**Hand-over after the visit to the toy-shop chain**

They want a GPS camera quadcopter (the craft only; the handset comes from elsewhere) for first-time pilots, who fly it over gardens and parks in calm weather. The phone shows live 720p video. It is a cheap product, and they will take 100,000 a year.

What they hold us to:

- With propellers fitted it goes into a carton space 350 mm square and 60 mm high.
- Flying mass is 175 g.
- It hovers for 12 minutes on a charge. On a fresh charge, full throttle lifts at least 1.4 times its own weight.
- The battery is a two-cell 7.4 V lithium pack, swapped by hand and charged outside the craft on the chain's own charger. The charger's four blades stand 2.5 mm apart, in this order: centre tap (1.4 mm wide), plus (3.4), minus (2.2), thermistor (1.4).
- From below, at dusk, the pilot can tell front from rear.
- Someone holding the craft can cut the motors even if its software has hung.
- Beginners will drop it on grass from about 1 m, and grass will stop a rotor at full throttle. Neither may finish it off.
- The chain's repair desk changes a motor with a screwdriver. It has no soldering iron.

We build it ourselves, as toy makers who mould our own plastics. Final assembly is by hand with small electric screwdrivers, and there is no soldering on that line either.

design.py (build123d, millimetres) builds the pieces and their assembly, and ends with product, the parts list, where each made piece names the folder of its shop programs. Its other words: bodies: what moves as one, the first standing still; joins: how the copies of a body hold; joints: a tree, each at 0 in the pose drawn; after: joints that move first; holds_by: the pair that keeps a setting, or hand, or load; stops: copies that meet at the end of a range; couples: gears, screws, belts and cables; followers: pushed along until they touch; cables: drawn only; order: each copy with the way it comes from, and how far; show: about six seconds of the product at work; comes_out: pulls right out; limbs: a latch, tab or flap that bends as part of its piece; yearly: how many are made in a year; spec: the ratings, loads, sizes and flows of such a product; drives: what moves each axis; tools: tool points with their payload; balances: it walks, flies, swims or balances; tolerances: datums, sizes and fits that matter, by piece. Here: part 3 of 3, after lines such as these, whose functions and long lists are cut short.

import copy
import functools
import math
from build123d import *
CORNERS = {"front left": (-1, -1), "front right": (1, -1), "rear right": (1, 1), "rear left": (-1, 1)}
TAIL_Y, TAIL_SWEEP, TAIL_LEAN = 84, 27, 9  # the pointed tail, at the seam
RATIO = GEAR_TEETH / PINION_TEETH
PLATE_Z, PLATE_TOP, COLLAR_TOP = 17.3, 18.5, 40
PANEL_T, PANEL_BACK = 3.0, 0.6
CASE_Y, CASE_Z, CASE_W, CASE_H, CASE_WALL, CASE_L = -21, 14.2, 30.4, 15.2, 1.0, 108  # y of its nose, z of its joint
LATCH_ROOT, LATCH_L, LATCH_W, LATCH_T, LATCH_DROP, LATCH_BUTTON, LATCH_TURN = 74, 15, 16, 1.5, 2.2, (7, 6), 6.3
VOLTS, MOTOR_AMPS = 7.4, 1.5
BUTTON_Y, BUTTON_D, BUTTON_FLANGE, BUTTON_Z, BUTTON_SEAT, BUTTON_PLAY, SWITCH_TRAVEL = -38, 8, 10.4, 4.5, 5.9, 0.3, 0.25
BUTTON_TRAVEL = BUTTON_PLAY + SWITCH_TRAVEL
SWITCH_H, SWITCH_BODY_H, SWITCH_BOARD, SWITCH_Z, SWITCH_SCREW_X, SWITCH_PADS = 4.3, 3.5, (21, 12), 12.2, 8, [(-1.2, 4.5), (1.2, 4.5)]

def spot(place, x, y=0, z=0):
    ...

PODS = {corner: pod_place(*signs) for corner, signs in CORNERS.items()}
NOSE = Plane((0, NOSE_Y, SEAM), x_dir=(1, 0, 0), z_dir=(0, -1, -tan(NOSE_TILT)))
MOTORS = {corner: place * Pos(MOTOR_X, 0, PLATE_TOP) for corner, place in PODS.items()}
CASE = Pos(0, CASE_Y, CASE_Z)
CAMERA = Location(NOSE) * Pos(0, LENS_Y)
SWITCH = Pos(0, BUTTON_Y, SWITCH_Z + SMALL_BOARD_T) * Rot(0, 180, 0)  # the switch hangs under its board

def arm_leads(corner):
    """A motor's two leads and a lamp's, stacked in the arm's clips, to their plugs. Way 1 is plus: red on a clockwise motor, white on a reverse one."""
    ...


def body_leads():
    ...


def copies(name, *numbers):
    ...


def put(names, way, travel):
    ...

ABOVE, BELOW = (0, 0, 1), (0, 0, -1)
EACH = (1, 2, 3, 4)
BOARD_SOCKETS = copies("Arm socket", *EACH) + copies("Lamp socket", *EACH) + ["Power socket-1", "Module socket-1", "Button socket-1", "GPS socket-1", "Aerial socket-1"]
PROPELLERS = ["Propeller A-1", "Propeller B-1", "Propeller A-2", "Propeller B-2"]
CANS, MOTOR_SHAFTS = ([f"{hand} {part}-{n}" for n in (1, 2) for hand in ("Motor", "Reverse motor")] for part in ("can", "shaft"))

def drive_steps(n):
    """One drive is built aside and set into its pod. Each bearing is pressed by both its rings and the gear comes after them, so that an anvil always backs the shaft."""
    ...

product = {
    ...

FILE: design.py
    "joins": [
        *[[a, f"{b}-{n}", "press"] for n in EACH for a, b in ((CANS[n - 1], "Motor carrier"), (MOTOR_SHAFTS[n - 1], "Pinion"), (f"Main gear-{n}", "Rotor shaft"))],
        *[[f"Bearing outer ring-{k}", f"Motor carrier-{n}", "press"] for n in EACH for k in (2 * n - 1, 2 * n)],
        *[[f"Bearing inner ring-{k}", f"Rotor shaft-{n}", "press"] for n in EACH for k in (2 * n - 1, 2 * n)],  # a push fit by hand
        *[[socket, "Flight board-1", "solder"] for socket in BOARD_SOCKETS],
        *[[socket.replace("socket", "plug"), socket, "press"] for socket in BOARD_SOCKETS],  # friction locks that pull apart by hand
        ["Switch body-1", "Switch board-1", "solder"],
        ["Canopy-1", "Upper shell-1", "snap"],
        ["Shield-1", "Upper shell-1", "glue"], ["GPS pad-1", "Shield-1", "glue"], ["GPS module-1", "GPS pad-1", "glue"],
        *[[pad, other, "glue"] for pad in copies("Cell pad", 1, 2) for other in ("Battery tray-1", "Cell pack-1")],
        ["Heat spreader-1", "WiFi module-1", "glue"],  # by thermal tape
        ["Barometer foam-1", "Flight board-1", "glue"],  # stuck by its rim only and bulging over the sensor
        ["Lens-1", "Camera-1", "glue"],  # screwed in to focus and locked by the camera's maker
    ],
    "joints": [
        *[{"name": f"{corner} rotor", "type": "hinge", "on": "airframe", "moves": f"{corner} rotor", "at": spot(pod, 0, 0, COLLAR_TOP), "axis": ABOVE} for corner, pod in PODS.items()],
        *[{"name": f"{corner} motor", "type": "hinge", "on": "airframe", "moves": f"{corner} motor", "at": motor.position, "axis": ABOVE} for corner, motor in MOTORS.items()],
        {"name": "power button", "type": "slide", "on": "airframe", "moves": "button", "at": [0, BUTTON_Y, BUTTON_Z], "axis": ABOVE, "range": [0, BUTTON_TRAVEL], "holds_by": "hand"},
        {"name": "switch", "type": "slide", "on": "airframe", "moves": "plunger", "at": spot(SWITCH, 0, 0, SWITCH_H), "axis": ABOVE, "range": [0, SWITCH_TRAVEL]},
        {"name": "battery", "type": "slide", "on": "airframe", "moves": "battery", "at": [0, TAIL_Y, CASE_Z], "axis": [0, 1, 0], "range": [0, CASE_L + 4],
         "comes_out": True, "after": {"latch": LATCH_TURN}, "holds_by": ["Battery tray-1", "Lower shell-1"]},
    ],
    "limbs": [{"name": "latch", "of": "Battery tray-1", "box": [[-LATCH_W / 2 - 0.3, LATCH_ROOT, -CASE_H], [LATCH_W / 2 + 0.3, LATCH_ROOT + LATCH_L + 0.4, -CASE_H / 2 + 2]],
               "at": spot(CASE, 0, LATCH_ROOT, (LATCH_T - CASE_H) / 2), "axis": [1, 0, 0], "range": [0, LATCH_TURN]}],
    "stops": [{"joint": "power button", "at": 0, "between": ["Power button-1", "Lower shell-1"]},
              {"joint": "switch", "at": SWITCH_TRAVEL, "between": ["Switch plunger-1", "Switch body-1"]},
              {"joint": "latch", "at": LATCH_TURN, "between": ["latch", "Battery lid-1"]},
              {"joint": "battery", "at": 0, "between": ["Battery plug-1", "Battery socket-1"]}],
    "followers": [{"joint": "switch", "between": ["Switch plunger-1", "Power button-1"], "toward": -1}],
    "couples": [{"follows": f"{corner} motor", "drive": f"{corner} rotor", "ratio": -RATIO, "between": [f"Pinion-{n}", f"Main gear-{n}"]} for n, corner in enumerate(CORNERS, 1)],
    "drives": [{"joint": f"{corner} rotor", "by": [CANS[n - 1], MOTOR_SHAFTS[n - 1]], "rated": 0.006, "peak": 0.009, "speed": 45000, "brake": False} for n, corner in enumerate(CORNERS, 1)],
    "tools": [{"on": "Camera-1", "at": spot(CAMERA, 0, 0, PANEL_T), "payload_kg": 0}],
    # Rails: VBAT, 7.4 V, from the cell pack through the blade connector and four leads to the plug J1 and the 10 A fuse F1: 6.5 A at full throttle, 8.5 A with one rotor blocked in hover.
    #   VMOT, 7.4 V 6 A, from VBAT through Q9, which is off while the craft is off and while the button is down.
    #   VSW, 7.4 V 0.4 A, from VBAT through Q5, which the power button switches on and the processor holds. +3V3, 0.1 A, from VSW through U5.
    # Motors, 1.5 A each and, behind pack, fuse, switch and leads, 5.4 A blocked (6.1 A on a full pack): VMOT, the 2.5 A resettable fuses F2 to F5, the 6.5 A plugs J2 to J5, the low-side switches Q1 to Q4 and their shunts.
    #   The processor reads each shunt through the amplifier U7, at 0.4 V an ampere, holds a start to 3 A and cuts a blocked motor after 0.1 s. No brakes or encoders.
    #   If the processor hangs, its watchdog resets it within 0.1 s, which drops HOLD and all four gates. Behind that stands each motor's fuse, which is sure to open only at 5 A.
    # Lamps, 15 mA each: VSW and Q7 (front) or Q8 (rear), on the plugs J8 to J11.
    # GPS: +3V3 and serial on J6. WiFi module: VSW and serial on J7; it feeds the camera through the ribbon.
    # Power and stop button, on J12: without any firmware it opens Q9 and resets the processor, which drops HOLD and all four gates; the craft stays off until the next press.
    # Charging: out of the craft, on a USB balance charger that takes all four poles of the battery's receptacle.
    # Inertial sensor, barometer, compass and radio sit on the flight board; the last two cables are aerials, whose free ends are glued in the lower shell's right arms.
    "cables": [cable for corner in CORNERS for cable in arm_leads(corner)] + body_leads(),
    "order": [
        {"put": ["Lower shell-1"]},
        put(copies("Front lamp board", 1, 2) + copies("Rear lamp board", 1, 2), BELOW, 4),
        *[step for n in EACH for step in drive_steps(n)],
        put(copies("Carrier screw", *range(1, 9)), ABOVE, 25),
        put(["Power button-1"], ABOVE, 18),
        {"group": "switch", "steps": [{"put": ["Switch board-1"]}, put(["Switch body-1", "Switch plunger-1"], BELOW, 3)]},
        put(["@switch"], ABOVE, 14), put(copies("Switch screw", 1, 2), ABOVE, 12),
        put(["WiFi module-1"], ABOVE, 6), put(copies("WiFi screw", 1, 2), ABOVE, 8), put(["Heat spreader-1"], ABOVE, 14),
        {"group": "nose", "steps": [{"put": ["Nose panel-1"]}, put(["Camera-1", "Lens-1"], -NOSE.z_dir, 8), put(copies("Camera screw", 1, 2), -NOSE.z_dir, 7)]},
        put(["@nose"], NOSE.y_dir, 18),
        {"group": "controller", "steps": [{"put": ["Flight board-1"]}, put(BOARD_SOCKETS, ABOVE, 3),
                                          put(["Barometer foam-1"], ABOVE, 3), put(copies("Damper", *EACH), ABOVE, 4), put(["Power plug-1"], (0, -1, 0), 4)]},
        put(["@controller", "Battery socket-1"], ABOVE, 14), put(copies("Board screw", *EACH), ABOVE, 8),
        *[put([f"Arm plug-{n}", f"Lamp plug-{n}"], (sx, 0, 0), 3) for n, (sx, _) in enumerate(CORNERS.values(), 1)],
        put(["Module plug-1", "Button plug-1"], (0, -1, 0), 4), put(["Aerial plug-1"], ABOVE, 3),
        put(["Upper shell-1"], ABOVE, 32),
        put(copies("Body screw", *EACH) + copies("Arm screw", *range(1, 9)) + copies("Pod screw", *EACH), BELOW, 22),
        put(copies("Foot", *EACH), BELOW, 8), put(copies("Foot screw", *range(1, 9)), BELOW, 14),
        put(["Shield-1"], ABOVE, 8), put(["GPS pad-1"], ABOVE, 8), put(["GPS module-1"], ABOVE, 8), put(["GPS plug-1"], ABOVE, 6), put(["Canopy-1"], ABOVE, 10),
        put(PROPELLERS, ABOVE, 10), put(copies("Propeller screw", *EACH), ABOVE, 10),
        {"group": "pack", "steps": [{"put": ["Battery tray-1"]}, put(copies("Cell pad", 1, 2), ABOVE, 8), put(["Cell pack-1"], ABOVE, 8), put(["Battery plug-1"], ABOVE, 6),
                                    put(["Battery lid-1"], ABOVE, 8), put(copies("Case screw", *EACH), ABOVE, 13)]},
        put(["@pack"], (0, 1, 0), CASE_L + 4),
    ],
    "show": [{"move": {"power button": BUTTON_TRAVEL}, "seconds": 0.4},
             {"move": {"power button": 0}, "light": True, "seconds": 0.4},
             {"move": {f"{corner} rotor": sx * sy * 360 for corner, (sx, sy) in CORNERS.items()}, "seconds": 1.4},
             {"move": {f"{corner} rotor": sx * sy * 2880 for corner, (sx, sy) in CORNERS.items()}, "seconds": 4, "steady": True}],
    "spec": {"grams": 175, "volts": VOLTS, "run_hours": 0.2},
}
